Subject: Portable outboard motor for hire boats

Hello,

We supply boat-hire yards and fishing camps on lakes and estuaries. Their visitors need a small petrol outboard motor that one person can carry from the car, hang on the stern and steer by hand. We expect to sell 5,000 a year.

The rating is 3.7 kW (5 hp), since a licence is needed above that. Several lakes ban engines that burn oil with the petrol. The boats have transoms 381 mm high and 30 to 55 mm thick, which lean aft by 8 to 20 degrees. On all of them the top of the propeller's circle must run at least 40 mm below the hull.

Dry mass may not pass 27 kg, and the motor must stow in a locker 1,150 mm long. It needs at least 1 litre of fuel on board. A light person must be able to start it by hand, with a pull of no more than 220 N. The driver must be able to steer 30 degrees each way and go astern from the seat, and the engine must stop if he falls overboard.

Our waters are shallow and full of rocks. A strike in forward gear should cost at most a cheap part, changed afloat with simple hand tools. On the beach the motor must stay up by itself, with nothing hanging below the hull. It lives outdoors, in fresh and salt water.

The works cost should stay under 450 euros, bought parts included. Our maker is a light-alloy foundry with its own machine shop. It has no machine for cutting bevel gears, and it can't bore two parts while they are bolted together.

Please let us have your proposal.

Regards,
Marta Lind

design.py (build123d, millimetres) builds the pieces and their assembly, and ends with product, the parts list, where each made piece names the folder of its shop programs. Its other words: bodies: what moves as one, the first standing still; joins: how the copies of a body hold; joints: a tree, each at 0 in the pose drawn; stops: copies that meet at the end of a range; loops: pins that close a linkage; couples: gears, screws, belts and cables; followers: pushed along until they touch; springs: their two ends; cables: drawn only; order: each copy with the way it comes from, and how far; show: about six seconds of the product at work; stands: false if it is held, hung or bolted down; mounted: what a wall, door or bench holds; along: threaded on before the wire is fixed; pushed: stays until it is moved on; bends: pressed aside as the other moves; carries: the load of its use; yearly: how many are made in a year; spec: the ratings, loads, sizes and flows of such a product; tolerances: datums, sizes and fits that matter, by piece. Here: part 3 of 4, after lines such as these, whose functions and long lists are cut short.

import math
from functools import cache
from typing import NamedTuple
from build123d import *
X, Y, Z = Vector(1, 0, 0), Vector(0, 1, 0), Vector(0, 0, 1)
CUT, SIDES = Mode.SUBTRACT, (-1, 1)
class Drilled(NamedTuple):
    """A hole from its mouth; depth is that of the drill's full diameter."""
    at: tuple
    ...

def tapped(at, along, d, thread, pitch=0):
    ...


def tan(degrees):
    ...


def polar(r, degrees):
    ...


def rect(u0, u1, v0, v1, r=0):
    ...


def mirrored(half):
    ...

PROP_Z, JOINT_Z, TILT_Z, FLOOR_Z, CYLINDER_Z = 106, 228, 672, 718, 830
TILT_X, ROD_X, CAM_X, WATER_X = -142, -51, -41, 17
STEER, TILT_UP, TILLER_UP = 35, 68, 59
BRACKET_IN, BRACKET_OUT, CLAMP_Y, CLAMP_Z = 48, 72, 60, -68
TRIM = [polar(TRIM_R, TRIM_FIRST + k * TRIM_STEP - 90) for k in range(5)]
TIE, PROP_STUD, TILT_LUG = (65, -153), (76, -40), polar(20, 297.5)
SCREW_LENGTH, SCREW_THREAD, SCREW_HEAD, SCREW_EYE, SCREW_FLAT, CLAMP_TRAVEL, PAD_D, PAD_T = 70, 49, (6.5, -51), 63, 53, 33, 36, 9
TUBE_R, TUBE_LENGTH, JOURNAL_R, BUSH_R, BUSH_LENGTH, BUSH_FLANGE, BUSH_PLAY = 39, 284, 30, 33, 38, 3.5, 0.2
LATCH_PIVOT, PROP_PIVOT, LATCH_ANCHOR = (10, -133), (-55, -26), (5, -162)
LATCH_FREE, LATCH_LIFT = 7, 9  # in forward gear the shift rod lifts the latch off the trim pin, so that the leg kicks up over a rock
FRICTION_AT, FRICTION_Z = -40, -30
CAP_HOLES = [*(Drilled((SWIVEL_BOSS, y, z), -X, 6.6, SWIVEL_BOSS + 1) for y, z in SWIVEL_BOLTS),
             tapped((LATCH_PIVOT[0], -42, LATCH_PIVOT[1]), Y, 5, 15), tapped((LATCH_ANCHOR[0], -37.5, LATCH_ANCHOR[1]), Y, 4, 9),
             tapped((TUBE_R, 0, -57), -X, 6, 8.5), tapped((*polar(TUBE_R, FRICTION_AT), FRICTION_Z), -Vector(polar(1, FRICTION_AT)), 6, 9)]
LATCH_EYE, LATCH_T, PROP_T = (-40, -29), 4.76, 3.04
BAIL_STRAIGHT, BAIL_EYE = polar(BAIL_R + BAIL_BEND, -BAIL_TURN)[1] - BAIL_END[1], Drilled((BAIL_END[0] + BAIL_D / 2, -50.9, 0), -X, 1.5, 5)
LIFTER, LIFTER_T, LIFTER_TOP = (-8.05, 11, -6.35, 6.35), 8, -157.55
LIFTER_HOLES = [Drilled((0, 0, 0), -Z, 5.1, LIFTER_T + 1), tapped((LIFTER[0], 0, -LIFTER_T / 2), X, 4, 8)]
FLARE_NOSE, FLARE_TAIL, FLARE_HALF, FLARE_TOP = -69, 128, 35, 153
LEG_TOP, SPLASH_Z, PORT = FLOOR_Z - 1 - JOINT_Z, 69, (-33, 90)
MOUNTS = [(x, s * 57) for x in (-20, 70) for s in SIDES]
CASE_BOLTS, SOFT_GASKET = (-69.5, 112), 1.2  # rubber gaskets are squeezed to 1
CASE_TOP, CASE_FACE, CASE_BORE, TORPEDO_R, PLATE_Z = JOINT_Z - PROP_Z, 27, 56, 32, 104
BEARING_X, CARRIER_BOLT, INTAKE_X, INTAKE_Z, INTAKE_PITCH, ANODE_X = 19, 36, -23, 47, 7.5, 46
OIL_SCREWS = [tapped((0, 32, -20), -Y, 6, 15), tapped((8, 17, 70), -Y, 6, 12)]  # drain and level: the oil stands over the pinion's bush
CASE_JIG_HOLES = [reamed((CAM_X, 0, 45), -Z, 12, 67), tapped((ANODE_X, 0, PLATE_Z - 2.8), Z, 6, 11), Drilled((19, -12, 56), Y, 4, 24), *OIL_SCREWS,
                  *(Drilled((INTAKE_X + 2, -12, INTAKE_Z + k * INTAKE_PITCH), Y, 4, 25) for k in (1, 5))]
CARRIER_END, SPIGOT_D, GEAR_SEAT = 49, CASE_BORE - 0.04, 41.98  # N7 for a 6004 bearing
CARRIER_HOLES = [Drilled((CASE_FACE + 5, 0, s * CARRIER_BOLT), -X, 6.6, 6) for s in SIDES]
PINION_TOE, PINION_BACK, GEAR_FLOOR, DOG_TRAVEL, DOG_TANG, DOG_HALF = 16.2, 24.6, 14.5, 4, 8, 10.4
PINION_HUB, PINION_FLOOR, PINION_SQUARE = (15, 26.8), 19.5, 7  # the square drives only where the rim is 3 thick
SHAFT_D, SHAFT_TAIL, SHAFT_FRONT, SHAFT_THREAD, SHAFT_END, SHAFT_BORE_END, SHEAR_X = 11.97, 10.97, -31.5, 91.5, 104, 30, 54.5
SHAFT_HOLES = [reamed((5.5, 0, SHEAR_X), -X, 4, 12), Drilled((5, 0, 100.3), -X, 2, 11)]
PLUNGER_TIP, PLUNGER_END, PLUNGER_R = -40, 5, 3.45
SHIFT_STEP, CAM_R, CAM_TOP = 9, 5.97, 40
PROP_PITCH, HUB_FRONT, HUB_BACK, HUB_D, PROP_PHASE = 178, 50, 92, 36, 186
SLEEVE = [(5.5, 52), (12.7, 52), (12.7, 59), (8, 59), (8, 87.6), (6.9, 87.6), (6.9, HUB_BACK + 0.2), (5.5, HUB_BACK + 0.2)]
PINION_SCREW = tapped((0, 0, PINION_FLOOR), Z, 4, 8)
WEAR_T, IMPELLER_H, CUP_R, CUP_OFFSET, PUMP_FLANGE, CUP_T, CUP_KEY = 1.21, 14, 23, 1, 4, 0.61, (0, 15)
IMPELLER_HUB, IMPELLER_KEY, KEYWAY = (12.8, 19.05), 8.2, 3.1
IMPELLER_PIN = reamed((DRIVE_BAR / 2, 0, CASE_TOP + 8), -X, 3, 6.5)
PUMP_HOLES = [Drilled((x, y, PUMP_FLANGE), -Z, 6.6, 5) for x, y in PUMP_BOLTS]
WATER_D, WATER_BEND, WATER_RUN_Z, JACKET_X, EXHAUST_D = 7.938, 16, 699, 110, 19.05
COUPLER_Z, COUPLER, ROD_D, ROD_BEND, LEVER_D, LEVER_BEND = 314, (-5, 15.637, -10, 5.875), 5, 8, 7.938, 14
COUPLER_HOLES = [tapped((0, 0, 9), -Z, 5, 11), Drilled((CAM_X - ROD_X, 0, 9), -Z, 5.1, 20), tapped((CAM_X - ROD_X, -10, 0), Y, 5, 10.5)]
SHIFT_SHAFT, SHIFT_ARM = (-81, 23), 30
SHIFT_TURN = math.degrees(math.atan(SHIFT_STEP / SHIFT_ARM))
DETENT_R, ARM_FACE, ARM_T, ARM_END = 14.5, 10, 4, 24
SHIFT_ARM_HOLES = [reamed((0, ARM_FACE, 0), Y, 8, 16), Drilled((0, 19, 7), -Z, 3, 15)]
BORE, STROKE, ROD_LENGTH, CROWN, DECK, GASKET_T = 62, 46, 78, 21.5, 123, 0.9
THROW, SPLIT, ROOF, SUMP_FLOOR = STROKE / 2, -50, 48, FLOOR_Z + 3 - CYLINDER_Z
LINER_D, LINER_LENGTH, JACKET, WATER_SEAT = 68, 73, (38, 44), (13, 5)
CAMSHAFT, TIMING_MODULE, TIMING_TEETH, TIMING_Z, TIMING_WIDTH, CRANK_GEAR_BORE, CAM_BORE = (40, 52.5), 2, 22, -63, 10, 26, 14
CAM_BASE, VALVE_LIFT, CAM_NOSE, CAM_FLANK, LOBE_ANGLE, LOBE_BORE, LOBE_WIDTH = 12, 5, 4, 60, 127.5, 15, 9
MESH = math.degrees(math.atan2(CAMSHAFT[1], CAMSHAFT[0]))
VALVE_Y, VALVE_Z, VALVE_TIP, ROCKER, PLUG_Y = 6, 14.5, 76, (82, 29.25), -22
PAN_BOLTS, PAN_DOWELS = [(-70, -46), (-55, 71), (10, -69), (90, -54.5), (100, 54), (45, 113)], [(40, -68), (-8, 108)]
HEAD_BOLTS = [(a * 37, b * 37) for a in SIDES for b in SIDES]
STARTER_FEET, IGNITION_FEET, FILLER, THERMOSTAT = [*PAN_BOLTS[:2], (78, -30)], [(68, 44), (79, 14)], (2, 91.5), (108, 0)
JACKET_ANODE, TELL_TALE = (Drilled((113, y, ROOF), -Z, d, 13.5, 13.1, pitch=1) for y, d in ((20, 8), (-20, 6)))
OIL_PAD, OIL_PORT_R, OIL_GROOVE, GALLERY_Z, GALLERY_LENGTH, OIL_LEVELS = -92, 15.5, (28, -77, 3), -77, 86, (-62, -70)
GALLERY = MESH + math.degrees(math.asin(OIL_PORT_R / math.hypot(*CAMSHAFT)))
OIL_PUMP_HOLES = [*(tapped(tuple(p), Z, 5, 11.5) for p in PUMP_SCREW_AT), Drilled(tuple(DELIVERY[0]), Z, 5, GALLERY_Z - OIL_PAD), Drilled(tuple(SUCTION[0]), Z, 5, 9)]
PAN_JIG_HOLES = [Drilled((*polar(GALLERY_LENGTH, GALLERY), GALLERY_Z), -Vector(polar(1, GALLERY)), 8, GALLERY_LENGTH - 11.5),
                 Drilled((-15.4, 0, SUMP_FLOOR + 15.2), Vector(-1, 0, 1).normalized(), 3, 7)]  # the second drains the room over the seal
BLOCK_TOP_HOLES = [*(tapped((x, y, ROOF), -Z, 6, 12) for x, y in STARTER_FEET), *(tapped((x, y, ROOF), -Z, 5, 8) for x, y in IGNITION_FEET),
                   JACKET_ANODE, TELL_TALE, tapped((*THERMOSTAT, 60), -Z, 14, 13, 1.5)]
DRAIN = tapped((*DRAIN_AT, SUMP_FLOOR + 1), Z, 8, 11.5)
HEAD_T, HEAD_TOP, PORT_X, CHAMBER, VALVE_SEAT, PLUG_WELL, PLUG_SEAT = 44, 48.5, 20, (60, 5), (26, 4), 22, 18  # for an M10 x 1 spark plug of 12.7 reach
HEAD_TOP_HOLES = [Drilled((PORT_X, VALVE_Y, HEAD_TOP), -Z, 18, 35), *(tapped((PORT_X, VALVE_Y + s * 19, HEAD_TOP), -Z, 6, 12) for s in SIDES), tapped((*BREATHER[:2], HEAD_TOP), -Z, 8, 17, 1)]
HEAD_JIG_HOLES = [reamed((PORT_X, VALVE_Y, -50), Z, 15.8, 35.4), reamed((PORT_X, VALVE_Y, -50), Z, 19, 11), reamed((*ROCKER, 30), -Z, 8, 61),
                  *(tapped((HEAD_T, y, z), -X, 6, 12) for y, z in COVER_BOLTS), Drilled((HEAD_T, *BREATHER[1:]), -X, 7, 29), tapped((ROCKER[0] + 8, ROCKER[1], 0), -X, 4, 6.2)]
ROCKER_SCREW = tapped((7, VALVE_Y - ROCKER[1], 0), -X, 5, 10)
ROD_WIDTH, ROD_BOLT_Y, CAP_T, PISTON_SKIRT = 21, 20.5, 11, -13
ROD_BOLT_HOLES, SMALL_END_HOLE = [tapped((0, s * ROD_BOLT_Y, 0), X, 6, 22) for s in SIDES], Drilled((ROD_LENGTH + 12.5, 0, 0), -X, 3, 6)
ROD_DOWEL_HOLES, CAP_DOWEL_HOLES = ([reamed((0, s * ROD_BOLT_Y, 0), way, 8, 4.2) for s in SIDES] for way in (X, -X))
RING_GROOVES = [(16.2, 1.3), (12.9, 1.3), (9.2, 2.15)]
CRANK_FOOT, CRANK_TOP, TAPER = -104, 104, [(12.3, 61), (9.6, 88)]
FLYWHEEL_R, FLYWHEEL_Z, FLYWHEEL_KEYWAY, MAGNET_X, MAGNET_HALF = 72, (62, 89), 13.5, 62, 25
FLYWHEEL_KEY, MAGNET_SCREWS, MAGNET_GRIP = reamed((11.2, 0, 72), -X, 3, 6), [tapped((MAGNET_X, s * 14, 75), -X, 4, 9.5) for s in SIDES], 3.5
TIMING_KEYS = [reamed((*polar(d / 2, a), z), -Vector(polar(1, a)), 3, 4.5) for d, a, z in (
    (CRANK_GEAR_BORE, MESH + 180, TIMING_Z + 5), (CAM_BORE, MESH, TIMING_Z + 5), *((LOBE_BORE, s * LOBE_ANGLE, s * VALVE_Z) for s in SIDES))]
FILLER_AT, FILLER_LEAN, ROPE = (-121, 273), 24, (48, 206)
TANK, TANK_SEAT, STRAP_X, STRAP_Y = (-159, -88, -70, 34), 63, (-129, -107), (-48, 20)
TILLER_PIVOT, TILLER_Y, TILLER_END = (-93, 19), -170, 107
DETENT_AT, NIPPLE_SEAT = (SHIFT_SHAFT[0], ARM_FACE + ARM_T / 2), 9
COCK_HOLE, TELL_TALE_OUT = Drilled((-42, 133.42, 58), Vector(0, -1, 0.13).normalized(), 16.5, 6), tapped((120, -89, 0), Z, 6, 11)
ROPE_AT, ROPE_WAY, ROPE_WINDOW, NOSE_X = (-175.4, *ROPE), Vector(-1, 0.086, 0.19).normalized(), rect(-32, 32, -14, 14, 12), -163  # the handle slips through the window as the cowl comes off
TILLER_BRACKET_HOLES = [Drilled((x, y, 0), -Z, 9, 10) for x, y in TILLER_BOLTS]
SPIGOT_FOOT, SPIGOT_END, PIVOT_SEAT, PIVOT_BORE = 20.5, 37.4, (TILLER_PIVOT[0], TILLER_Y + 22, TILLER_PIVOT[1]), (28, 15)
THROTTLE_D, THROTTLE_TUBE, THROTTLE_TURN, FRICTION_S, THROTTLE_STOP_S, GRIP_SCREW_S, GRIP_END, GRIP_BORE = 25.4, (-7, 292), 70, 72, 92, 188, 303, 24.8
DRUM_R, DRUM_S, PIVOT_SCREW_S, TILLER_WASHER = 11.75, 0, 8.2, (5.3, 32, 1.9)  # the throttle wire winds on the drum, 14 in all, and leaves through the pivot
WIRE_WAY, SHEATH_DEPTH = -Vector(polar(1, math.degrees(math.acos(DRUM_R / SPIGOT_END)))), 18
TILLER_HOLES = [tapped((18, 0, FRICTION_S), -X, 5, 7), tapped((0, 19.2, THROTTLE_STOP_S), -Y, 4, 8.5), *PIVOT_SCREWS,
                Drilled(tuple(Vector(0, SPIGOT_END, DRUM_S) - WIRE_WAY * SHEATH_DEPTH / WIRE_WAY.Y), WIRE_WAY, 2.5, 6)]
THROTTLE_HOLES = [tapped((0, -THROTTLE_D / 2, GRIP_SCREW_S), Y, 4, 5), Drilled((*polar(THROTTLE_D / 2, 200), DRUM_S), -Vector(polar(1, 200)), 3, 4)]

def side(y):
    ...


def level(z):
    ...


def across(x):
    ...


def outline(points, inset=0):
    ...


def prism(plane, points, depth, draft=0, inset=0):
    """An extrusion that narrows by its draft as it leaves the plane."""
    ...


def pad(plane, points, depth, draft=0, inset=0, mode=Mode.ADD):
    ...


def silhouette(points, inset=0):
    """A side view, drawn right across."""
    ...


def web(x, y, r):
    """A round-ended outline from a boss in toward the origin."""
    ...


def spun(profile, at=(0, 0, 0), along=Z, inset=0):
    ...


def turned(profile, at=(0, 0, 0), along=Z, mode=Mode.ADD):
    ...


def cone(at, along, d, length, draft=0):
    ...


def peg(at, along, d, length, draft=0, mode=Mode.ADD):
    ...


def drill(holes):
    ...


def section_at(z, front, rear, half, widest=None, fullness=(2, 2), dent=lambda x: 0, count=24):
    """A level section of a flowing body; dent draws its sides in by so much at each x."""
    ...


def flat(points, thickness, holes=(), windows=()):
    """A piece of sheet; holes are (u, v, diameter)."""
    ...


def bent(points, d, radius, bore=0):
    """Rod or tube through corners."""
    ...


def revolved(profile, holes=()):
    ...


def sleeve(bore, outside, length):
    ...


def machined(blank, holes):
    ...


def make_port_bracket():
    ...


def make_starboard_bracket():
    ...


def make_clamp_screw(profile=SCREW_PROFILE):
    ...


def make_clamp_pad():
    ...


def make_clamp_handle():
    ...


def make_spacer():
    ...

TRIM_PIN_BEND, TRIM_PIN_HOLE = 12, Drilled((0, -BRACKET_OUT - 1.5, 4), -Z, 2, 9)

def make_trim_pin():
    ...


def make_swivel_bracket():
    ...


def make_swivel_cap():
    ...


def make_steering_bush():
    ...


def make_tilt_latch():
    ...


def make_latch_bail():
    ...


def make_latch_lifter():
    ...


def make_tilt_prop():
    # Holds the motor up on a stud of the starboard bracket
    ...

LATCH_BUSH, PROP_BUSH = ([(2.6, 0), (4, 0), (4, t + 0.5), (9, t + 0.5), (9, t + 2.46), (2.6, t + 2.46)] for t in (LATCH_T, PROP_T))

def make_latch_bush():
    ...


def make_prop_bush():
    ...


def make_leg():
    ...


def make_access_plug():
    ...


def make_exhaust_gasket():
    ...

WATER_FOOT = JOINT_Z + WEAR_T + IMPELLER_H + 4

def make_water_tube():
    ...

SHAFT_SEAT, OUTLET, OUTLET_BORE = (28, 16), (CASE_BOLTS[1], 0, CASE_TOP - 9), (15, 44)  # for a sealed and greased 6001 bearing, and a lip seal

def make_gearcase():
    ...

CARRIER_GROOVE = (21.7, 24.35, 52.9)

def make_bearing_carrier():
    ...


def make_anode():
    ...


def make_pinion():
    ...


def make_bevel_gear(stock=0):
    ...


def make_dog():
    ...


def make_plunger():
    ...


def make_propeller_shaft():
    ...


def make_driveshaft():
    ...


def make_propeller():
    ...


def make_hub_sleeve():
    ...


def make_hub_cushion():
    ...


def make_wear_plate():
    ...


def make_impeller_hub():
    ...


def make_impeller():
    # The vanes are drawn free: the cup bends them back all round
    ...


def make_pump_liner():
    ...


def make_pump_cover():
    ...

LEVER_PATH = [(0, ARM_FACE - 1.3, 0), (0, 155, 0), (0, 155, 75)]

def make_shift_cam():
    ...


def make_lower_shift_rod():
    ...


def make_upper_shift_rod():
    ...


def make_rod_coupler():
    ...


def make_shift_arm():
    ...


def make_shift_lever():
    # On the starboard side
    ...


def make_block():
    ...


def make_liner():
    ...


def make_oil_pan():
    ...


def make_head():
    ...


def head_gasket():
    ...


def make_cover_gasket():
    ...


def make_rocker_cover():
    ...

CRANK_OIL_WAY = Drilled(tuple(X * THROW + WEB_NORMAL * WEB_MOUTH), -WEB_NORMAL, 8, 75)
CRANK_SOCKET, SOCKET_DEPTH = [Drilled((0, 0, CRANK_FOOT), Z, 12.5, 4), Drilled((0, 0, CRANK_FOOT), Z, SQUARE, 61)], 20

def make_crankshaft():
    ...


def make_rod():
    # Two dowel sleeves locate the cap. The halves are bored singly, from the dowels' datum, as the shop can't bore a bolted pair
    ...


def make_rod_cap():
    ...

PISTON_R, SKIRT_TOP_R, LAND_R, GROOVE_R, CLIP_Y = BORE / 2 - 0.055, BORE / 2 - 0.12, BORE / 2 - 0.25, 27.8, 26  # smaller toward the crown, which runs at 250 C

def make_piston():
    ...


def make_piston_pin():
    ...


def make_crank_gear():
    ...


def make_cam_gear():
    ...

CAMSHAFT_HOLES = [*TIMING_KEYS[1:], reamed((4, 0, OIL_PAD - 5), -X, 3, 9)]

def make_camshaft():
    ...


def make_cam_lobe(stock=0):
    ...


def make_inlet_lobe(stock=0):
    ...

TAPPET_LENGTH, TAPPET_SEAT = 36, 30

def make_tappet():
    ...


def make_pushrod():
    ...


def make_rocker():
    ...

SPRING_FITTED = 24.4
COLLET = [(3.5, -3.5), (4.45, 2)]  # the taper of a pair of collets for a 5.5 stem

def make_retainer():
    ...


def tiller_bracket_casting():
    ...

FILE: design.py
def make_tiller_bracket():
    return machined(tiller_bracket_casting() - cone(PIVOT_SEAT, -Y, 36, 3) - cone(PIVOT_SEAT, Y, *PIVOT_BORE), TILLER_BRACKET_HOLES)


def cable_pocket():
    """The throttle cable's sheath stands on its floor."""
    return prism(side(SPIGOT_END), rect(-9.3, 9.3, -3.6, 3.6, 3.2), SHEATH_DEPTH, 1.5)

@cache
def tiller_casting():
    rows = [(-25, 19, 3.6), (24, 19, 3.6), (TILLER_END, 17.5, 2.1)]
    with BuildPart() as arm:
        add(Solid.make_loft([section_at(s, -r, r, r, fullness=(n, n)) for s, r, n in rows], ruled=True))
        pad(level(-26), mirrored([(-18.95, 0), (-18.6, 20), (18.6, 20), (18.95, 0)]), 140, mode=Mode.INTERSECT)
        add((cone((0, 0, 0), Y, 56, 12, 2) - cone((0, 3, 0), Y, 49, 10, -2)) & prism(level(-25), [(-30, 0), (27.2, 0), (26.8, 20), (-30, 20)], 60))  # hub
        peg((0, 12, 0), Y, 34, SPIGOT_FOOT - 12, 3)
        peg((0, SPIGOT_FOOT, 0), Y, 24.9, SPIGOT_END - SPIGOT_FOOT, 0.5)
        add(cable_pocket(), mode=CUT)
        peg(TILLER_HOLES[1].at, -Y, 8.5, 9, -2)
        for k in range(5):
            pad(side(-17), rect(-12, 0, -14 + 6 * k, -11.5 + 6 * k, 1), 3.8, 5)
        add(Solid.make_loft([section_at(s, -r, r, r, fullness=(n, n)) for s, r, n in ((-26, 15.5, 3.6), (62, 13.6, 2.6))], ruled=True), mode=CUT)
    return arm.part


def make_tiller_arm():
    return machined(tiller_casting() - cone((0, 0, 60), Z, THROTTLE_D + 0.1, 50), TILLER_HOLES)


WASHER_HOLES = [Drilled((0, s * PIVOT_SCREW_S, 0), Z, TILLER_WASHER[0], 3) for s in SIDES]


def make_tiller_washer():
    return machined(sleeve(*TILLER_WASHER), WASHER_HOLES)


THROTTLE_WALL, THROTTLE_SLOT, FRICTION_GROOVE = 3.2, 8, (11.7, FRICTION_S - 2.6, FRICTION_S + 2.6)
WIRE_GROOVE = (DRUM_R - 0.75, DRUM_S - 2, DRUM_S + 2)


def make_throttle_tube():
    start, end = THROTTLE_TUBE
    with BuildPart() as tube:
        turned(rect(THROTTLE_D / 2 - THROTTLE_WALL, THROTTLE_D / 2, start, end))
        for r, *ends in (FRICTION_GROOVE, WIRE_GROOVE):
            turned(rect(r, 14, *ends), mode=CUT)
        with Locations(Rot(Z=-THROTTLE_TURN / 2)):
            pad(level(THROTTLE_STOP_S - 2.38), rect(-14, 14, THROTTLE_SLOT, 14), 4.763, mode=CUT)
        drill(THROTTLE_HOLES)
    return tube.part


def grip_moulding():
    r = GRIP_BORE / 2
    with BuildPart() as grip:
        turned([(r, TILLER_END + 0.5), (16.5, TILLER_END + 0.5), (16.5, 130), (19.5, 131, 2), (18.5, 189), (17.7, 190), (18.5, 191), (17.3, 236), (16.5, 237), (17.2, 238),
                (16.2, 290, 3), (18.3, 294, 2), (18, GRIP_END, 3), (0, GRIP_END + 1), (0, THROTTLE_TUBE[1] + 5), (r, THROTTLE_TUBE[1] + 5)])
        with PolarLocations(0, 8):
            add(Solid.make_loft([level(s) * outline([(at - 1.2, -2.6), (at + 0.8, 0), (at - 1.2, 2.6)]) for s, at in ((134, 19.4), (289, 16.3))]))
    return grip.part


def grip_screw_hole():
    return spun([(0, 0), (2.2, 0), (2.2, 3), (4.3, 3), (4.3, 9), (0, 9)], (0, -THROTTLE_D / 2 + 0.5, GRIP_SCREW_S), -Y)


def make_grip():
    return grip_moulding() - grip_screw_hole()


# Fuel tank, about the mouth of its neck, and starter handle

NECK_D, NECK_THREAD, TANK_WALL = 31, 27, 3
FILLER_PLACE = Pos(FILLER_AT[0], 0, FILLER_AT[1]) * Rot(Y=-FILLER_LEAN)
TANK_OUTLET = (-138, TANK[3], TANK_SEAT + 22)
TANK_HOLES = [tapped((0, 0, 0), -Z, NECK_THREAD, 22, 2), Drilled((FILLER_PLACE.inverse() * Pos(TANK_OUTLET)).position, -Y, 12, 6)]


def tank_side():
    x0, x1, *_ = TANK
    top = lambda x: FILLER_AT[1] - 17 + (x - FILLER_AT[0]) * tan(FILLER_LEAN)
    return [(x0, TANK_SEAT + 3, 14), (x1, TANK_SEAT + 3, 14), (x1, top(x1), 14), (x0, top(x0), 14)]


def tank_body(inset=0):
    with BuildPart() as tank:
        for y, draft in zip(TANK[2:], (1, 2.4)):
            half = prism(side(0), tank_side(), math.copysign(abs(y) - inset, -y), draft, inset)
            add(half.fillet(11 - inset, half.edges().group_by(Axis.Y)[-1 if y > 0 else 0]))
        add(FILLER_PLACE * cone((0, 0, inset), -Z, NECK_D - 2 * inset, 28 + inset))
    return FILLER_PLACE.inverse() * tank.part

def make_fuel_tank():
    # 1.1 litres, under the top cowl
    return machined(tank_body() - tank_body(TANK_WALL) - cone((0, 0, -16.6), -Z, NECK_D - 2 * TANK_WALL - 0.4, 2.7, -45), TANK_HOLES)


TANK_PAD, CAP_WASHER = rect(TANK[0] + 2, TANK[1] - 2, STRAP_Y[0] + 6, STRAP_Y[1] - 6, 8), (NECK_THREAD - 1, 36, 2)


def make_tank_pad():
    return flat(TANK_PAD, 3)


def make_filler_collar():
    # It presses under the top cowl, so that spilt petrol runs off outside
    r = NECK_D / 2 - 0.5
    return revolved([(r, -15), (r + 3.4, -15), (r + 4, -7, 2), (38, -6.8), (38, -2.6), (r, -2.6)])

def fuel_cap_moulding(draft=0):
    r = NECK_THREAD / 2
    with BuildPart() as cap:
        turned([(0, -6), (5.3, -6), (5.5, 3.5), (10.2, 3.5), (10.5, -11), (r, -11), (r + 13 * tan(draft), 2), (23, 2), (22.5, 5, 1.5), (10, 6), (0, 6)])
        for s in SIDES:
            add(prism(level(4.8), rect(11, 21, s * 5 - 1.4, s * 5 + 1.4, 1), 9, 3))
        pad(level(4.8), rect(-21, -11, -1.4, 1.4, 1), 4, 3)
    return cap.part


VENT_HOLE = tapped((0, 0, 6), -Z, 6, 14)
CAP_BORES = [VENT_HOLE, Drilled(VENT_HOLE.at, -Z, 6.5, 1)]


def make_fuel_cap():
    return machined(fuel_cap_moulding(), CAP_BORES)


def make_cap_washer():
    return sleeve(*CAP_WASHER)


VENT_KNOB = [(0, -13), (3, -13), (3, 0), (9, 0), (9.5, 5), (6, 16), (0, 16)]
VENT_WAYS = [Drilled((0, 0, -13), Z, 2, 11.5), Drilled((3, 0, -2.2), -X, 1.5, 2.5)]  # the cross hole opens under the washer, which one turn lifts


def make_vent_knob():
    return revolved(VENT_KNOB, VENT_WAYS)


def rope_guide_window():
    return prism(level(11), ROPE_WINDOW, -19, 1, 2.6)


def make_rope_guide():
    with BuildPart() as guide:
        add(prism(level(0), ROPE_WINDOW, 11, 8, -3.5) & silhouette([(-38, 0), (38, 0), (38, 1.5), (20, 10, 8), (-20, 10, 8), (-38, 1.5)]))
        pad(level(0), ROPE_WINDOW, -4.2)
        pad(level(-4.2), ROPE_WINDOW, -3, 20, -0.6)
        add(rope_guide_window(), mode=CUT)
    return guide.part


HANDLE_STEM, HANDLE_SOCKET = 56, 8


def make_starter_handle():
    with BuildPart() as handle:
        peg((0, 0, 0), Z, 14, HANDLE_STEM)
        turned([(0, -28), (8.5, -28, 4), (10, 0, 60), (8.5, 28, 4), (0, 28)], (0, 0, HANDLE_STEM + 4), X)
        turned([(0, 0), (2.2, 0), (2.2, HANDLE_STEM - 1), (4.35, HANDLE_STEM - 1), (4.35, HANDLE_STEM + 16), (0, HANDLE_STEM + 16)], mode=CUT)
    return handle.part


# Springs, as (wire, outside diameter, active coils, free length, fitted length)

SPRINGS = {"Valve spring": (2.2, 20, 4, 35, SPRING_FITTED), "Dog spring": (0.9, 6.6, 17, 43, SHAFT_BORE_END - PLUNGER_END + DOG_TRAVEL), "Latch spring": (1, 8, 17, 27, 34.55)}


def make_spring(name):
    wire, outside, *_, fitted = SPRINGS[name]
    return sleeve(outside - 2 * wire, outside, fitted)


# Standard parts

STANDARD = {
    "ISO4014 M8x160": "Bracket bolt", "ISO7040 M8": "Bracket nut", "NYLON M8": "Tilt washer", "RIVET 4x12.5": "Handle rivet", "ISO4762 M6x40": "Cap bolt",
    "ISO4017 M5x16": "Latch bolt, Tiller bolt with thread lock", "ISO7045 M4x25": "Spring anchor", "ISO4032 M4": "Anchor nut", "ISO4017 M5x20": "Prop bolt", "ISO7040 M5": "Prop nut", "DIN137 M8": "Prop washer",
    "ISO4017 M8x25": "Mount bolt with thread lock", "ISO4017 M6x30": "Front case bolt", "ISO4762 M6x20": "Rear case bolt, Pan bolt", "ISO4017 M6x16": "Carrier bolt",
    "ISO7045 M6x8": "Oil screw", "ISO4762 M6x16": "Pump bolt, Cover bolt, Carburettor bolt", "ISO7045 M6x12": "Anode screw", "ISO2338 3x8": "Impeller pin, Flywheel key",
    "ISO7089 M10": "Propeller washer", "ISO4035 M10": "Propeller nut", "ORING 53x2": "Carrier O ring", "ISO4762 M5x10": "Coupler screw with thread lock",
    "ISO2338 6x12": "Pan dowel", "ISO4762 M8x65": "Head bolt", "ISO2338 8x60": "Rocker shaft", "ISO4026 M4x6": "Shaft screw with thread lock, Lifter screw with thread lock", "ISO4026 M5x16": "Adjuster",
    "ISO4035 M5": "Adjuster nut, Cowl pin nut", "ISO4017 M4x10": "Pinion screw with thread lock", "ISO4762 M4x10": "Magnet screw with thread lock", "ISO4032 M14x1.5": "Flywheel nut",
    "ISO4762 M6x70": "Starter bolt", "ISO4762 M5x12": "Ignition screw", "TAPPING 4.2x9.5": "Apron screw", "ISO7045 M5x12": "Handle screw, Throttle screw with thread lock",
    "ISO7045 M5x20": "Cowl pin", "ISO7089 M4": "Knot washer", "ISO4017 M8x20": "Tiller bracket bolt", "ISO4762 M6x30": "Rod bolt",
    "ISO7045 M4x8": "Grip screw with thread lock, Throttle stop", "ISO2338 3x6": "Timing key", "ISO2338 3x12": "Pump pin", "ISO4762 M5x16": "Oil pump screw",
    "ISO4762 M8x10": "Drain plug", "ISO4035 M16x1.5": "Cock nut"}
STANDARD = {name: size for size, names in STANDARD.items() for name in names.split(", ")}
HEADS = {"ISO4017": {4: (7, 2.8), 5: (8, 3.5), 6: (10, 4), 8: (13, 5.3)}, "ISO4762": {4: (7, 4), 5: (8.5, 5), 6: (10, 6), 8: (13, 8)}, "ISO7045": {4: (8, 3.1), 5: (9.5, 3.7), 6: (12, 4.6)},
         "TAPPING": {4.2: (8, 3.5)}, "RIVET": {4: (7, 2.4)}, "ISO4032": {4: (7, 3.2), 14: (21, 12.8)}, "ISO4035": {5: (8, 2.5), 10: (16, 5), 16: (24, 8)}, "ISO7040": {5: (8, 6.2), 8: (13, 9.2)}}
WASHERS = {"NYLON M8": (8.4, 16, 1.6), "DIN137 M8": (8.4, 16, 0.5), "ISO7089 M4": (4.3, 9, 0.8), "ISO7089 M10": (10.5, 20, 2)}
SPRING_PINS = {"Dog pin": (4, 24), "Lever pin": (3, 14), "Latch pin": (5, 26)}
BEARINGS = {"Gear bearing": ("6004", 20, 27, 42, 12), "Shaft bearing": ("6001", 12, 17.1, 28, 8), "Main bearing": ("6205", 25, 33.6, 52, 15)}
LIP, BRONZE, IRON = ("lip seal", "rubber NBR"), ("plain bush", "sintered bronze"), "cast iron"
RINGS = {"Crank seal": (*LIP, 25, 40, 7), "Driveshaft seal": (*LIP, 12, 28, 7), "Propeller seal": (*LIP, 12, 22, 7), "Rod seal": (*LIP, 5, 16, 7),
         "Pinion bush": ("plain bush with oil grooves", "phosphor bronze", 12.05, 16.04, 16), "Carrier bush": (*BRONZE, 12.05, 16.04, 10), "Gear bush": (*BRONZE, 12.05, 14.03, 15),
         "Exhaust seal": ("lip seal", "rubber FKM", 12, 22, 7), "Rod dowel": ("dowel sleeve", "steel", 6.2, 8.02, 8), "Thrust washer": ("washer", "stainless steel 420", 11.1, 26, 2),
         "Valve guide": ("valve guide", IRON, 5.54, 10.04, 26), "Piston ring": ("piston ring", IRON, 57, BORE, 1.2), "Oil ring": ("oil scraper ring", IRON, 57, BORE, 2),
         "Pin clip": ("piston pin circlip", "spring steel", 14.6, 17, 1), "Sealing washer": ("sealing washer", "vulcanised fibre", 6.2, 12, 1),
         "Vent washer": ("sealing washer", "rubber NBR", 5.8, 12, 1.2), "Drain washer": ("sealing washer", "vulcanised fibre", 8.2, 14, 1)}
SPLIT_RINGS = ("Piston ring", "Oil ring", "Pin clip")


@cache
def standard(name):
    if name in RINGS:
        ring = sleeve(*RINGS[name][2:])
        return ring - prism(level(0), rect(0, 40, -0.3, 0.3), 3) if name in SPLIT_RINGS else ring
    if name in SPRING_PINS:
        d, length = SPRING_PINS[name]
        return sleeve(0.6 * d, d + 0.06, length) - prism(level(0), rect(0, d, -0.2, 0.2), length)
    if STANDARD[name] in WASHERS:
        return sleeve(*WASHERS[STANDARD[name]])
    kind, size = STANDARD[name].replace("4014", "4017").split()
    d, length, *_ = [*map(float, size.lstrip("M").split("x")), 0]
    with BuildPart() as part:
        width, height = HEADS.get(kind, {d: (0, 0)})[d]
        if kind == "ORING":
            Torus((d + length) / 2, length / 2)
        elif kind == "ISO2338":
            peg((0, 0, 0), Z, d, length)
        elif kind in ("ISO4017", "ISO4032", "ISO4035", "ISO7040"):
            pad(level(0), [polar(width / math.sqrt(3), a) for a in range(0, 360, 60)], height)
            peg((0, 0, 0), -Z, d, length) if kind == "ISO4017" else peg((0, 0, 0), Z, d, height, mode=CUT)
        else:
            peg((0, 0, 0), -Z, d, length)
            head = [(0, 0), (width / 2, 0), (width / 2, height, 0.5 if kind == "ISO4762" else 0.7 * height), (0, height)]
            if height:
                turned(head)
            if kind == "RIVET":
                turned(head, (0, 0, -length), -Z)
            elif kind in ("ISO4762", "ISO4026"):
                pad(level(height), [polar(d * (0.47 if height else 0.29), a) for a in range(0, 360, 60)], -d / 2, mode=CUT)
            else:
                with PolarLocations(0, 2, angular_range=180):
                    pad(level(height), rect(-d / 2, d / 2, -0.5, 0.5), -height / 2, mode=CUT)
    return part.part


def races(name):
    _, bore, between, outside, width = BEARINGS[name]
    return sleeve(bore, between, width), sleeve(between + 0.6, outside, width)


# Bought units, by their outsides

def spring_cotter(r):
    return bent([(0, 0, -r - 3), (0, 0, r + 8), (-r - 2, 0, r + 8), (-r - 1, 0, -1.5), (-r + 0.5, 0, -r - 3)], 1.6, 2.2)


def friction_lever():
    with BuildPart() as lever:
        turned([(0, 0), (3, 0), (3, 14), (7.5, 14), (7.5, 23, 3), (0, 23)])
        add(prism(level(16), mirrored([(0, 4.5), (42, 3.5, 3)]), 6))
    return lever.part


def grommet():
    return revolved([(2.55, -6), (4.8, -6), (5.8, -3.6), (5, -3.6), (5, 0), (8, 0), (7, 3, 1), (2.55, 3)])


def cable_grommet():
    return revolved([(2.4, -2.1), (5.5, -2.1), (5.5, -6), (6.8, -6), (7.8, -3.9), (7, -3.9), (7, 0), (9.5, 0), (9, 1.8), (5.5, 1.8), (5.5, -1.1), (2.4, -1.1)])


def water_seal():
    return revolved([(3.7, 0), (6.7, 0), (6.7, 7), (10, 14), (10, 16), (8.8, 16), (3.7, 7)])


STEM = [(2.75, -0.5), (2.25, -0.5), (2.25, 1), (2.75, 1)]


def valve():
    return revolved([(0, 4), (12, 4), (12, 5), (10.5, 6.5), (2.75, 9, 5), *((r, HEAD_T + SPRING_FITTED + z) for r, z in STEM), (2.75, VALVE_TIP), (0, VALVE_TIP)])


def collet():
    return revolved([*COLLET[::-1], (2.75, COLLET[0][1]), *STEM, (2.75, COLLET[1][1])]) & prism(level(-5), rect(-5, 5, 0.3, 5), 10)


def valve_seat():
    return revolved([(12, 5), (13.045, 5), (13.045, 9), (10.5, 9), (10.5, 6.5)])


def spark_plug():
    return revolved([(0, -12.7), (5, -12.7), (5, 0), (8, 0), (8, 18), (5, 20), (5, 44), (3, 44), (3, 52), (0, 52)])


def plug_cap():
    return revolved([(4.8, 28), (8.5, 28), (8.5, 64, 4), (0, 64), (0, 52), (3, 52), (3, 44), (4.8, 44)])


def magnet_shoe():
    shoe = spun(rect(0, FLYWHEEL_R, *FLYWHEEL_Z)) & prism(level(0), rect(MAGNET_X, 80, 0.05 - MAGNET_HALF, MAGNET_HALF - 0.05), 100)
    return shoe - [spun([(0, 0), (2.2, 0), (2.2, MAGNET_GRIP), (3.8, MAGNET_GRIP), (3.8, 12), (0, 12)], h.at, X) for h in MAGNET_SCREWS]


def oil_pump():
    with BuildPart() as pump:
        turned([(9.1, 0), (21, 0), (21, -12), (0, -12), (0, -9.6), (9.1, -9.6)])
        for s in SIDES:
            turned([(0, 0), (2.75, 0), (2.75, -6), (4.6, -6), (4.6, -12), (0, -12)], (s * OIL_PORT_R, 0, 0), mode=CUT)
            peg((0, s * OIL_PORT_R, 0), -Z, 5, 6, mode=CUT)
    return pump.part


def pump_rotor():
    return revolved(rect(4.05, 9, -9.5, -0.1)) - prism(level(0), rect(-6.3, 6.3, -KEYWAY / 2, KEYWAY / 2), -10)


def dipstick():
    marks = [(r, z - SPLIT - 14 + dz) for z in OIL_LEVELS for r, dz in ((2.5, 0.4), (2, 0), (2.5, -0.4))]
    return fitting(12, 12, 22, 18) + revolved([(0, -12), (2.5, -12), *marks, (2.5, -42), (0, -42)])


def fuel_cock():
    with BuildPart() as cock:
        turned([(0, -13), (8, -13), (8, 0), (12, 0), (12, 3), (9, 3), (9, 10), (0, 10)])
        pad(level(10), rect(-8, 20, -3, 3, 2), 7)
        for s in SIDES:
            peg((s * 4.4, 0, -13), -Z, 6, 12)
    return cock.part


def starter_cup():
    return revolved([(7.1, 0), (30, 0), (30, 22), (28, 22), (28, 2), (7.1, 2)])


ROPE_Z = FLOOR_Z + ROPE[1] - CYLINDER_Z


def recoil_starter():
    with BuildPart() as starter:
        turned([(31, 104), (76, 104), (72, 132, 8), (0, 134), (0, 114), (31, 114)])
        for x, y in STARTER_FEET:
            pad(level(104), web(x, y, 8), 4)
            peg((x, y, ROOF), Z, 14, 60)
            peg((x, y, ROOF), Z, 6.6, 60, mode=CUT)
        add(bent([(-42, ROPE[0], 116), (-135, ROPE[0], ROPE_Z), (NOSE_X + HANDLE_SOCKET, ROPE[0], ROPE_Z)], 16, 40, 6))
        turned([(7.1, 0), (9.5, 0), (9.5, HANDLE_SOCKET + 3), (7.1, HANDLE_SOCKET + 3)], (NOSE_X, ROPE[0], ROPE_Z), X)
    return starter.part


def ignition_unit():
    with BuildPart() as unit:
        pad(level(ROOF), [(60, 46, 3), (75, 6, 3), (103, 16, 3), (88, 56, 3)], 5)
        pad(level(ROOF), [(68, 37, 2), (74, 21, 2), (100, 30, 4), (94, 46, 4)], 38)
        peg((0, 0, FLYWHEEL_Z[0] - 2), Z, 2 * FLYWHEEL_R + 0.8, 40, mode=CUT)
        peg((*CAMSHAFT, ROOF), Z, 28, 12, mode=CUT)
        drill([Drilled((x, y, ROOF), Z, 5.5, 6) for x, y in IGNITION_FEET])
    return unit.part


def carburettor():
    with BuildPart() as body:
        pad(level(0), rect(-12, 12, -26, 26, 9), 6)
        add(bent([(0, 0, 0), (0, 0, 36), (44, 0, 36)], 24, 16))
        turned([(0, 4), (16, 4, 4), (17, 27), (0, 27)], (34, 0, 0))
        peg((44, 0, 36), X, 30, 12)
        add(bent([(0, 0, 0), (0, 0, 36), (56, 0, 36)], 16, 16), mode=CUT)
        drill([Drilled((0, s * 19, 0), Z, 6.6, 7) for s in SIDES])
    return body.part


def fitting(thread, depth, width, height, nipple=0):
    """A screwed body; a nipple takes a hose."""
    bore = 0.3 * nipple
    return revolved([(bore, -depth), (thread / 2, -depth), (thread / 2, 0), (width / 2, 0), (width / 2, height, 1), *([(nipple / 2, height), (nipple / 2, height + 12)] * bool(nipple)), (bore, height + 12 * bool(nipple))])


def stop_switch():
    return revolved([(0, -14), (5, -14), (5, -7), (6, -7), (6, 0), (13, 0), (13, 6, 1), (10, 6), (10, 17), (13, 17), (13, 22, 1), (8, 22), (8, 26, 2), (0, 26)])


def eye_screw():
    return revolved([(0, -5), (2, -5), (2, 3), (0, 3)]) + Pos(0, 0, 7) * Rot(X=90) * Torus(4.5, 1)


def tank_strap():
    (x0, z0, r), (x1, *_), *top = tank_side()
    a, b = STRAP_X
    loop = [(x0, z0, r), (a, 52, 5), (a, -0.7, 3), (b, -0.7, 3), (b, 52, 5), (x1, z0, r), *top]
    return prism(side(3.8), loop, 7.6) - prism(side(3.8), loop, 7.6, inset=0.7)


# Places

def facing(at, way, x=None):
    return Plane(origin=at, x_dir=x, z_dir=way).location


def over(hole, grip=0):
    """The place of a screw whose head bears so far short of a hole's mouth."""
    return facing(Vector(hole.at) - hole.along * grip, -hole.along)


def aft(x, y=0, z=0):
    return facing((x, y, z), X, -Z)


def on_side(point, y, way=-Y):
    return facing((point[0], y, point[1]), way, X)


CLAMP, SWIVEL, LEG, GEARS, COWL, ENGINE = Pos(TILT_X, 0, TILT_Z), *(Pos(0, 0, z) for z in (TILT_Z, JOINT_Z, PROP_Z, FLOOR_Z, CYLINDER_Z))
SCREWS = [CLAMP * Pos(-1.6, s * CLAMP_Y, CLAMP_Z) * Rot(X=turn) * aft(0) for s, turn in zip(SIDES, (-45, 0))]
EYES, HANDLE_SWING = [screw * Pos(0, 0, -SCREW_EYE) for screw in SCREWS], (0, 30)
BUSHES = [Pos(-BUSH_PLAY, 0, 0), Rot(Z=180), *(Pos(0, 0, -TUBE_LENGTH) * Rot(X=180) * Rot(Z=a) for a in (0, 180))]  # the friction lever presses the first on the leg
BEVELS = [GEARS * facing((0, 0, 0), s * X, -s * Z) for s in SIDES]
PUMP, DOG = GEARS * Pos(0, 0, CASE_TOP + WEAR_T), GEARS * aft(-DOG_TRAVEL)
SHIFT = COWL * Pos(SHIFT_SHAFT[0], 0, SHIFT_SHAFT[1])
LEVER, DETENT = SHIFT * Rot(Y=-SHIFT_TURN), COWL * facing((*DETENT_AT, SHIFT_SHAFT[1] - DETENT_R - 1.12), -Z)
HEAD, BIG_END, CAMS = ENGINE * Pos(DECK + GASKET_T, 0, 0), ENGINE * Pos(THROW, 0, 0), ENGINE * Pos(*CAMSHAFT)
PISTON = BIG_END * facing((ROD_LENGTH, 0, 0), X, Y)
VALVES, ROCKERS = [HEAD * aft(0, VALVE_Y, s * VALVE_Z) for s in SIDES], [HEAD * Pos(*ROCKER, s * VALVE_Z) for s in SIDES]
TAPPETS = [CAMS * aft(CAM_BASE, 0, s * VALVE_Z) for s in SIDES]
TILLER = COWL * Pos(TILLER_PIVOT[0], TILLER_Y, TILLER_PIVOT[1]) * Rot(Y=TILLER_UP - 90)
NECK, GUIDE = COWL * FILLER_PLACE, COWL * facing(ROPE_AT, ROPE_WAY, Z.cross(ROPE_WAY).cross(ROPE_WAY))
PULL, NIPPLE, COCK = COWL * facing((NOSE_X + HANDLE_SOCKET - 0.1, *ROPE), -X, Z), COWL * facing(TANK_OUTLET, Y), COWL * facing(COCK_HOLE.at, -COCK_HOLE.along, X)
CAP = NECK * Pos(0, 0, -0.4)  # screwed down on its washer
VENT = CAP * Pos(VENT_HOLE.at) * Pos(0, 0, 1)
LIFTED = SWIVEL * Pos(LATCH_PIVOT[0], 0, LATCH_PIVOT[1]) * Rot(Y=LATCH_FREE) * Pos(-LATCH_PIVOT[0], 0, -LATCH_PIVOT[1])
BAIL, LIFTER_AT = LIFTED * Pos(0, 0, LATCH_PIVOT[1] + LATCH_EYE[1]), SWIVEL * Pos(ROD_X, 0, LIFTER_TOP)
HOOKS = [(BAIL * Pos(BAIL_EYE.at)).position, Vector(LATCH_ANCHOR[0], BAIL_EYE.at[1], TILT_Z + LATCH_ANCHOR[1])]
LATCH_SPRING = facing(HOOKS[0], HOOKS[1] - HOOKS[0])
OIL_SEATS, OIL_PUMP = [GEARS * over(h) for h in OIL_SCREWS], CAMS * Pos(0, 0, OIL_PAD)
OIL_PLUGS = [ENGINE * facing((0, 0, CRANK_FOOT + SOCKET_DEPTH + 1), Z), *(ENGINE * facing(Vector(h.at) + h.along * 1.5, h.along) for h in (CRANK_OIL_WAY, PAN_JIG_HOLES[0]))]
CARBURETTOR = HEAD * Pos(PORT_X, VALVE_Y, HEAD_TOP)

if __name__ == "__main__":
    assembly = Compound(children=[
        CLAMP * make_port_bracket(),  # Port bracket-1
        CLAMP * make_starboard_bracket(),  # Starboard bracket-1
        *[CLAMP * on_side(p, -BRACKET_OUT) * standard("Bracket bolt") for p in ((0, 0), TIE)],  # Bracket bolt
        *[CLAMP * on_side(p, BRACKET_OUT, Y) * standard("Bracket nut") for p in ((0, 0), TIE)],  # Bracket nut
        *[CLAMP * on_side((0, 0), s * (BRACKET_IN - 9), -s * Y) * standard("Tilt washer") for s in SIDES],  # Tilt washer
        CLAMP * on_side(TIE, BRACKET_IN) * make_spacer(),  # Spacer-1

        CLAMP * Pos(TRIM[0][0], 0, TRIM[0][1]) * make_trim_pin(),  # Trim pin-1
        CLAMP * Pos(TRIM[0][0], TRIM_PIN_HOLE.at[1], TRIM[0][1]) * spring_cotter(4),  # Trim cotter-1
        *[place * make_clamp_screw() for place in SCREWS],  # Clamp screw
        *[place * make_clamp_pad() for place in SCREWS],  # Clamp pad
        *[place * Rot(Y=swing - 90) * make_clamp_handle() for place, swing in zip(EYES, HANDLE_SWING)],  # Clamp handle
        *[place * on_side((0, 0), -6) * standard("Handle rivet") for place in EYES],  # Handle rivet
        SWIVEL * make_swivel_bracket(),  # Swivel bracket-1
        SWIVEL * make_swivel_cap(),  # Swivel cap-1
        *[SWIVEL * over(h) * standard("Cap bolt") for h in CAP_HOLES[:6]],  # Cap bolt
        *[SWIVEL * place * make_steering_bush() for place in BUSHES],  # Steering bush
        SWIVEL * Rot(Z=FRICTION_AT) * facing((BUSH_R - 0.5, 0, FRICTION_Z), X, Vector(0, *polar(1, -12))) * friction_lever(),  # Friction lever-1
        SWIVEL * over(CAP_HOLES[-2]) * fitting(6, 5, 11, 3),  # Grease plug-1
        LIFTED * on_side(LATCH_PIVOT, -42.1) * make_tilt_latch(),  # Tilt latch-1
        BAIL * make_latch_bail(),  # Latch bail-1
        LIFTER_AT * make_latch_lifter(),  # Latch lifter-1
        LIFTER_AT * over(LIFTER_HOLES[1], 0.45) * standard("Lifter screw with thread lock"),  # Lifter screw with thread lock-1
        SWIVEL * on_side(PROP_PIVOT, 41.94) * make_tilt_prop(),  # Tilt prop-1
        SWIVEL * on_side(PROP_PIVOT, 38.4, Y) * standard("Prop washer"),  # Prop washer-1
        SWIVEL * on_side(LATCH_PIVOT, -41.9) * make_latch_bush(),  # Latch bush-1
        SWIVEL * on_side(PROP_PIVOT, 38.4, Y) * make_prop_bush(),  # Prop bush-1
        SWIVEL * on_side(LATCH_PIVOT, -41.9 - LATCH_BUSH[-1][1]) * standard("Latch bolt"),  # Latch bolt-1
        SWIVEL * on_side(PROP_PIVOT, 43.9, Y) * standard("Prop bolt"),  # Prop bolt-1
        SWIVEL * on_side(PROP_PIVOT, 32.6) * standard("Prop nut"),  # Prop nut-1
        SWIVEL * on_side(LATCH_ANCHOR, -56.7) * standard("Spring anchor"),  # Spring anchor-1
        SWIVEL * on_side(LATCH_ANCHOR, -37.5) * standard("Anchor nut"),  # Anchor nut-1
        LATCH_SPRING * make_spring("Latch spring"),  # Latch spring-1
        LEG * make_leg(),  # Leg-1
        LEG * on_side(PORT, -FLARE_HALF) * make_access_plug(),  # Access plug-1
        LEG * Pos(ROD_X, 0, FLARE_TOP) * grommet(),  # Rod grommet-1
        LEG * Pos(0, 0, LEG_TOP - 0.1) * make_exhaust_gasket(),  # Exhaust gasket-1
        *[LEG * facing((x, y, LEG_TOP - 5.15), -Z) * standard("Mount bolt with thread lock") for x, y in MOUNTS],  # Mount bolt with thread lock
        Pos(0, 0, WATER_FOOT) * make_water_tube(),  # Water tube-1
        *[place * water_seal() for place in (PUMP * Pos(WATER_X, 0, IMPELLER_H + 4), ENGINE * facing((JACKET_X, 0, SPLIT + WATER_SEAT[1]), -Z))],  # Water seal
        GEARS * make_gearcase(),  # Gearcase-1
        GEARS * facing((CASE_BOLTS[0], 0, PLATE_Z - 2.8), -Z) * standard("Front case bolt"),  # Front case bolt-1
        GEARS * facing(OUTLET, -Z) * standard("Rear case bolt"),  # Rear case bolt-1
        *[place * Pos(0, 0, 1) * standard("Oil screw") for place in OIL_SEATS],  # Oil screw
        *[place * standard("Sealing washer") for place in OIL_SEATS],  # Sealing washer
        GEARS * Pos(ANODE_X, 0, PLATE_Z - 2.8) * make_anode(),  # Anode-1
        GEARS * over(CASE_JIG_HOLES[1], 3.5) * standard("Anode screw"),  # Anode screw-1
        GEARS * make_bearing_carrier(),  # Bearing carrier-1
        *[GEARS * over(h) * standard("Carrier bolt") for h in CARRIER_HOLES],  # Carrier bolt
        GEARS * aft(sum(CARRIER_GROOVE[:2]) / 2) * standard("Carrier O ring"),  # Carrier O ring-1
        GEARS * aft(BEARING_X + 13) * standard("Carrier bush"),  # Carrier bush-1
        GEARS * aft(CARRIER_END - 7) * standard("Propeller seal"),  # Propeller seal-1
        *[place * make_bevel_gear() for place in BEVELS],  # Bevel gear
        *[place * Pos(0, 0, GEAR_FLOOR) * standard("Gear bush") for place in BEVELS],  # Gear bush
        *[place * Pos(0, 0, BEARING_X) * races("Gear bearing")[0] for place in BEVELS],  # Gear bearing inner
        *[place * Pos(0, 0, BEARING_X) * races("Gear bearing")[1] for place in BEVELS],  # Gear bearing outer
        GEARS * make_pinion(),  # Pinion-1
        GEARS * make_driveshaft(),  # Driveshaft-1
        GEARS * over(PINION_SCREW, PINION_FLOOR - PINION_TOE) * standard("Pinion screw with thread lock"),  # Pinion screw with thread lock-1
        GEARS * Pos(0, 0, PINION_HUB[1] + 0.3) * standard("Pinion bush"),  # Pinion bush-1
        GEARS * Pos(0, 0, CASE_TOP - 16) * races("Shaft bearing")[0],  # Shaft bearing inner-1
        GEARS * Pos(0, 0, CASE_TOP - 16) * races("Shaft bearing")[1],  # Shaft bearing outer-1
        GEARS * Pos(0, 0, CASE_TOP - 7.5) * standard("Driveshaft seal"),  # Driveshaft seal-1
        GEARS * aft(0) * make_propeller_shaft(),  # Propeller shaft-1
        DOG * make_dog(),  # Dog-1
        DOG * make_plunger(),  # Plunger-1
        DOG * on_side((0, 0), 12) * standard("Dog pin"),  # Dog pin-1
        DOG * Pos(0, 0, PLUNGER_END) * make_spring("Dog spring"),  # Dog spring-1
        GEARS * Rot(X=PROP_PHASE) * make_propeller(),  # Propeller-1
        GEARS * aft(0) * make_hub_sleeve(),  # Hub sleeve-1
        GEARS * aft(0) * make_hub_cushion(),  # Hub cushion-1
        GEARS * aft(HUB_FRONT) * standard("Thrust washer"),  # Thrust washer-1
        GEARS * aft(0) * over(SHAFT_HOLES[0], -18.5) * cone((0, 0, 0), Z, 4, 26),  # Shear pin-1
        GEARS * aft(SLEEVE[-1][1]) * standard("Propeller washer"),  # Propeller washer-1
        GEARS * aft(SLEEVE[-1][1] + 2) * standard("Propeller nut"),  # Propeller nut-1
        GEARS * Pos(SHAFT_HOLES[1].at[2], 0, 0) * Rot(0, 180, 90) * spring_cotter(5),  # Propeller cotter-1
        GEARS * Pos(0, 0, CASE_TOP) * make_wear_plate(),  # Wear plate-1
        PUMP * make_impeller_hub(),  # Impeller hub-1
        PUMP * make_impeller(),  # Impeller-1
        GEARS * aft(0, 0, IMPELLER_PIN.at[2]) * standard("Impeller pin"),  # Impeller pin-1
        PUMP * make_pump_liner(),  # Pump liner-1
        PUMP * make_pump_cover(),  # Pump cover-1
        *[PUMP * over(h) * standard("Pump bolt") for h in PUMP_HOLES],  # Pump bolt
        GEARS * Pos(CAM_X, 0, 0) * make_shift_cam(),  # Shift cam-1
        GEARS * Pos(CAM_X, 0, CAM_TOP - 8) * make_lower_shift_rod(),  # Lower shift rod-1
        GEARS * Pos(CAM_X, 0, CASE_TOP - 7) * standard("Rod seal"),  # Rod seal-1
        Pos(ROD_X, 0, COUPLER_Z) * make_rod_coupler(),  # Rod coupler-1
        Pos(ROD_X, 0, COUPLER_Z) * over(COUPLER_HOLES[2], 2.5) * standard("Coupler screw with thread lock"),  # Coupler screw with thread lock-1
        Pos(ROD_X, 0, COUPLER_Z) * make_upper_shift_rod(),  # Upper shift rod-1
        LEVER * make_shift_arm(),  # Shift arm-1
        LEVER * make_shift_lever(),  # Shift lever-1
        LEVER * over(SHIFT_ARM_HOLES[1], -14) * standard("Lever pin"),  # Lever pin-1
        LEVER * Pos(LEVER_PATH[-1]) * revolved([(4, -12), (7, -12), (12.5, -5, 9), (12.5, 12, 11), (0, 12), (0, 0), (4, 0)]),  # Shift knob-1
        DETENT * revolved([(1.8, -0.6), (3, -0.6), (3, 13), (0, 13), (0, 4), (1.8, 4)]),  # Detent-1
        DETENT * Sphere(1.75),  # Detent ball-1
        ENGINE * make_block(),  # Block-1
        ENGINE * aft(DECK) * make_liner(),  # Liner-1
        ENGINE * Pos(0, 0, 36) * races("Main bearing")[0],  # Main bearing inner-1
        ENGINE * Pos(0, 0, 36) * races("Main bearing")[1],  # Main bearing outer-1
        *[ENGINE * Pos(0, 0, z) * standard("Crank seal") for z in (54, SUMP_FLOOR + 7)],  # Crank seal
        ENGINE * make_oil_pan(),  # Oil pan-1
        *[ENGINE * facing((x, y, SPLIT - 10), -Z) * standard("Pan bolt") for x, y in PAN_BOLTS],  # Pan bolt
        *[ENGINE * Pos(x, y, SPLIT - 6) * standard("Pan dowel") for x, y in PAN_DOWELS],  # Pan dowel
        ENGINE * Pos(*FILLER, SPLIT + 14) * dipstick(),  # Oil filler-1
        ENGINE * over(DRAIN, -0.05) * standard("Drain washer"),  # Drain washer-1
        ENGINE * over(DRAIN, 0.9) * standard("Drain plug"),  # Drain plug-1
        OIL_PUMP * Rot(Z=GALLERY) * oil_pump(),  # Oil pump-1
        OIL_PUMP * pump_rotor(),  # Pump rotor-1
        *[ENGINE * over(h, 6) * standard("Oil pump screw") for h in OIL_PUMP_HOLES[:2]],  # Oil pump screw
        *[place * cone((0, 0, 0), Z, 8.06, 5) for place in OIL_PLUGS],  # Oil way plug
        ENGINE * over(JACKET_ANODE) * revolved([(0, -13), (3, -13), (3, -8), (4, -8), (4, 0), (6.5, 0), (6.5, 6, 1), (0, 6)]),  # Jacket anode-1
        *[place * fitting(6, 7, 10, 4, 4) for place in (ENGINE * over(TELL_TALE), COWL * Pos(*TELL_TALE_OUT.at[:2], NIPPLE_SEAT))],  # Tell tale nipple
        ENGINE * over(BLOCK_TOP_HOLES[-1]) * fitting(14, 10, 21, 12, 8),  # Thermostat-1
        ENGINE * make_crankshaft(),  # Crankshaft-1
        ENGINE * Pos(0, 0, TIMING_Z) * Rot(Z=MESH + 180) * make_crank_gear(),  # Crank gear-1
        BIG_END * make_rod(),  # Rod-1
        BIG_END * make_rod_cap(),  # Rod cap-1
        *[BIG_END * over(h, -4) * standard("Rod dowel") for h in ROD_DOWEL_HOLES],  # Rod dowel
        *[BIG_END * over(h, CAP_T) * standard("Rod bolt") for h in ROD_BOLT_HOLES],  # Rod bolt
        PISTON * make_piston(),  # Piston-1
        PISTON * on_side((0, 0), CLIP_Y - 0.2) * make_piston_pin(),  # Piston pin-1
        *[PISTON * on_side((0, 0), s * CLIP_Y, s * Y) * standard("Pin clip") for s in SIDES],  # Pin clip
        *[PISTON * Pos(0, 0, z) * standard("Piston ring") for z, _ in RING_GROOVES[:2]],  # Piston ring
        PISTON * Pos(0, 0, RING_GROOVES[2][0]) * standard("Oil ring"),  # Oil ring-1
        CAMS * make_camshaft(),  # Camshaft-1
        CAMS * Pos(0, 0, TIMING_Z) * Rot(Z=MESH) * make_cam_gear(),  # Cam gear-1
        CAMS * Pos(0, 0, -VALVE_Z) * Rot(Z=-LOBE_ANGLE) * make_cam_lobe(),  # Cam lobe-1
        CAMS * Pos(0, 0, VALVE_Z) * Rot(Z=LOBE_ANGLE) * make_inlet_lobe(),  # Inlet lobe-1
        *[shaft * over(h, -4.5) * standard("Timing key") for shaft, h in zip((ENGINE, CAMS, CAMS, CAMS), TIMING_KEYS)],  # Timing key
        CAMS * over(CAMSHAFT_HOLES[-1], -10) * standard("Pump pin"),  # Pump pin-1
        *[place * make_tappet() for place in TAPPETS],  # Tappet
        *[place * Pos(0, 0, TAPPET_SEAT) * make_pushrod() for place in TAPPETS],  # Pushrod
        ENGINE * across(DECK - 0.05).location * head_gasket(),  # Head gasket-1
        HEAD * make_head(),  # Head-1
        *[HEAD * aft(HEAD_T, y, z) * standard("Head bolt") for y, z in HEAD_BOLTS],  # Head bolt
        *[place * valve() for place in VALVES],  # Valve
        *[place * valve_seat() for place in VALVES],  # Valve seat
        *[place * Pos(0, 0, 24) * standard("Valve guide") for place in VALVES],  # Valve guide
        *[place * Pos(0, 0, HEAD_T) * make_spring("Valve spring") for place in VALVES],  # Valve spring

        *[place * Pos(0, 0, HEAD_T + SPRING_FITTED) * make_retainer() for place in VALVES],  # Retainer
        *[place * Pos(0, 0, HEAD_T + SPRING_FITTED) * Rot(Z=a) * collet() for place in VALVES for a in (0, 180)],  # Valve keeper
        *[place * make_rocker() for place in ROCKERS],  # Rocker
        *[place * over(ROCKER_SCREW, 3.03) * standard("Adjuster") for place in ROCKERS],  # Adjuster
        *[place * over(ROCKER_SCREW) * standard("Adjuster nut") for place in ROCKERS],  # Adjuster nut
        HEAD * Pos(*ROCKER, -30) * standard("Rocker shaft"),  # Rocker shaft-1

        HEAD * over(HEAD_JIG_HOLES[-1], 2) * standard("Shaft screw with thread lock"),  # Shaft screw with thread lock-1
        HEAD * over(HEAD_TOP_HOLES[-1]) * fitting(8, 8, 12, 8, 8),  # Breather-1
        HEAD * across(HEAD_T - 0.1).location * make_cover_gasket(),  # Cover gasket-1
        HEAD * Pos(HEAD_T + 1, 0, 0) * make_rocker_cover(),  # Rocker cover-1
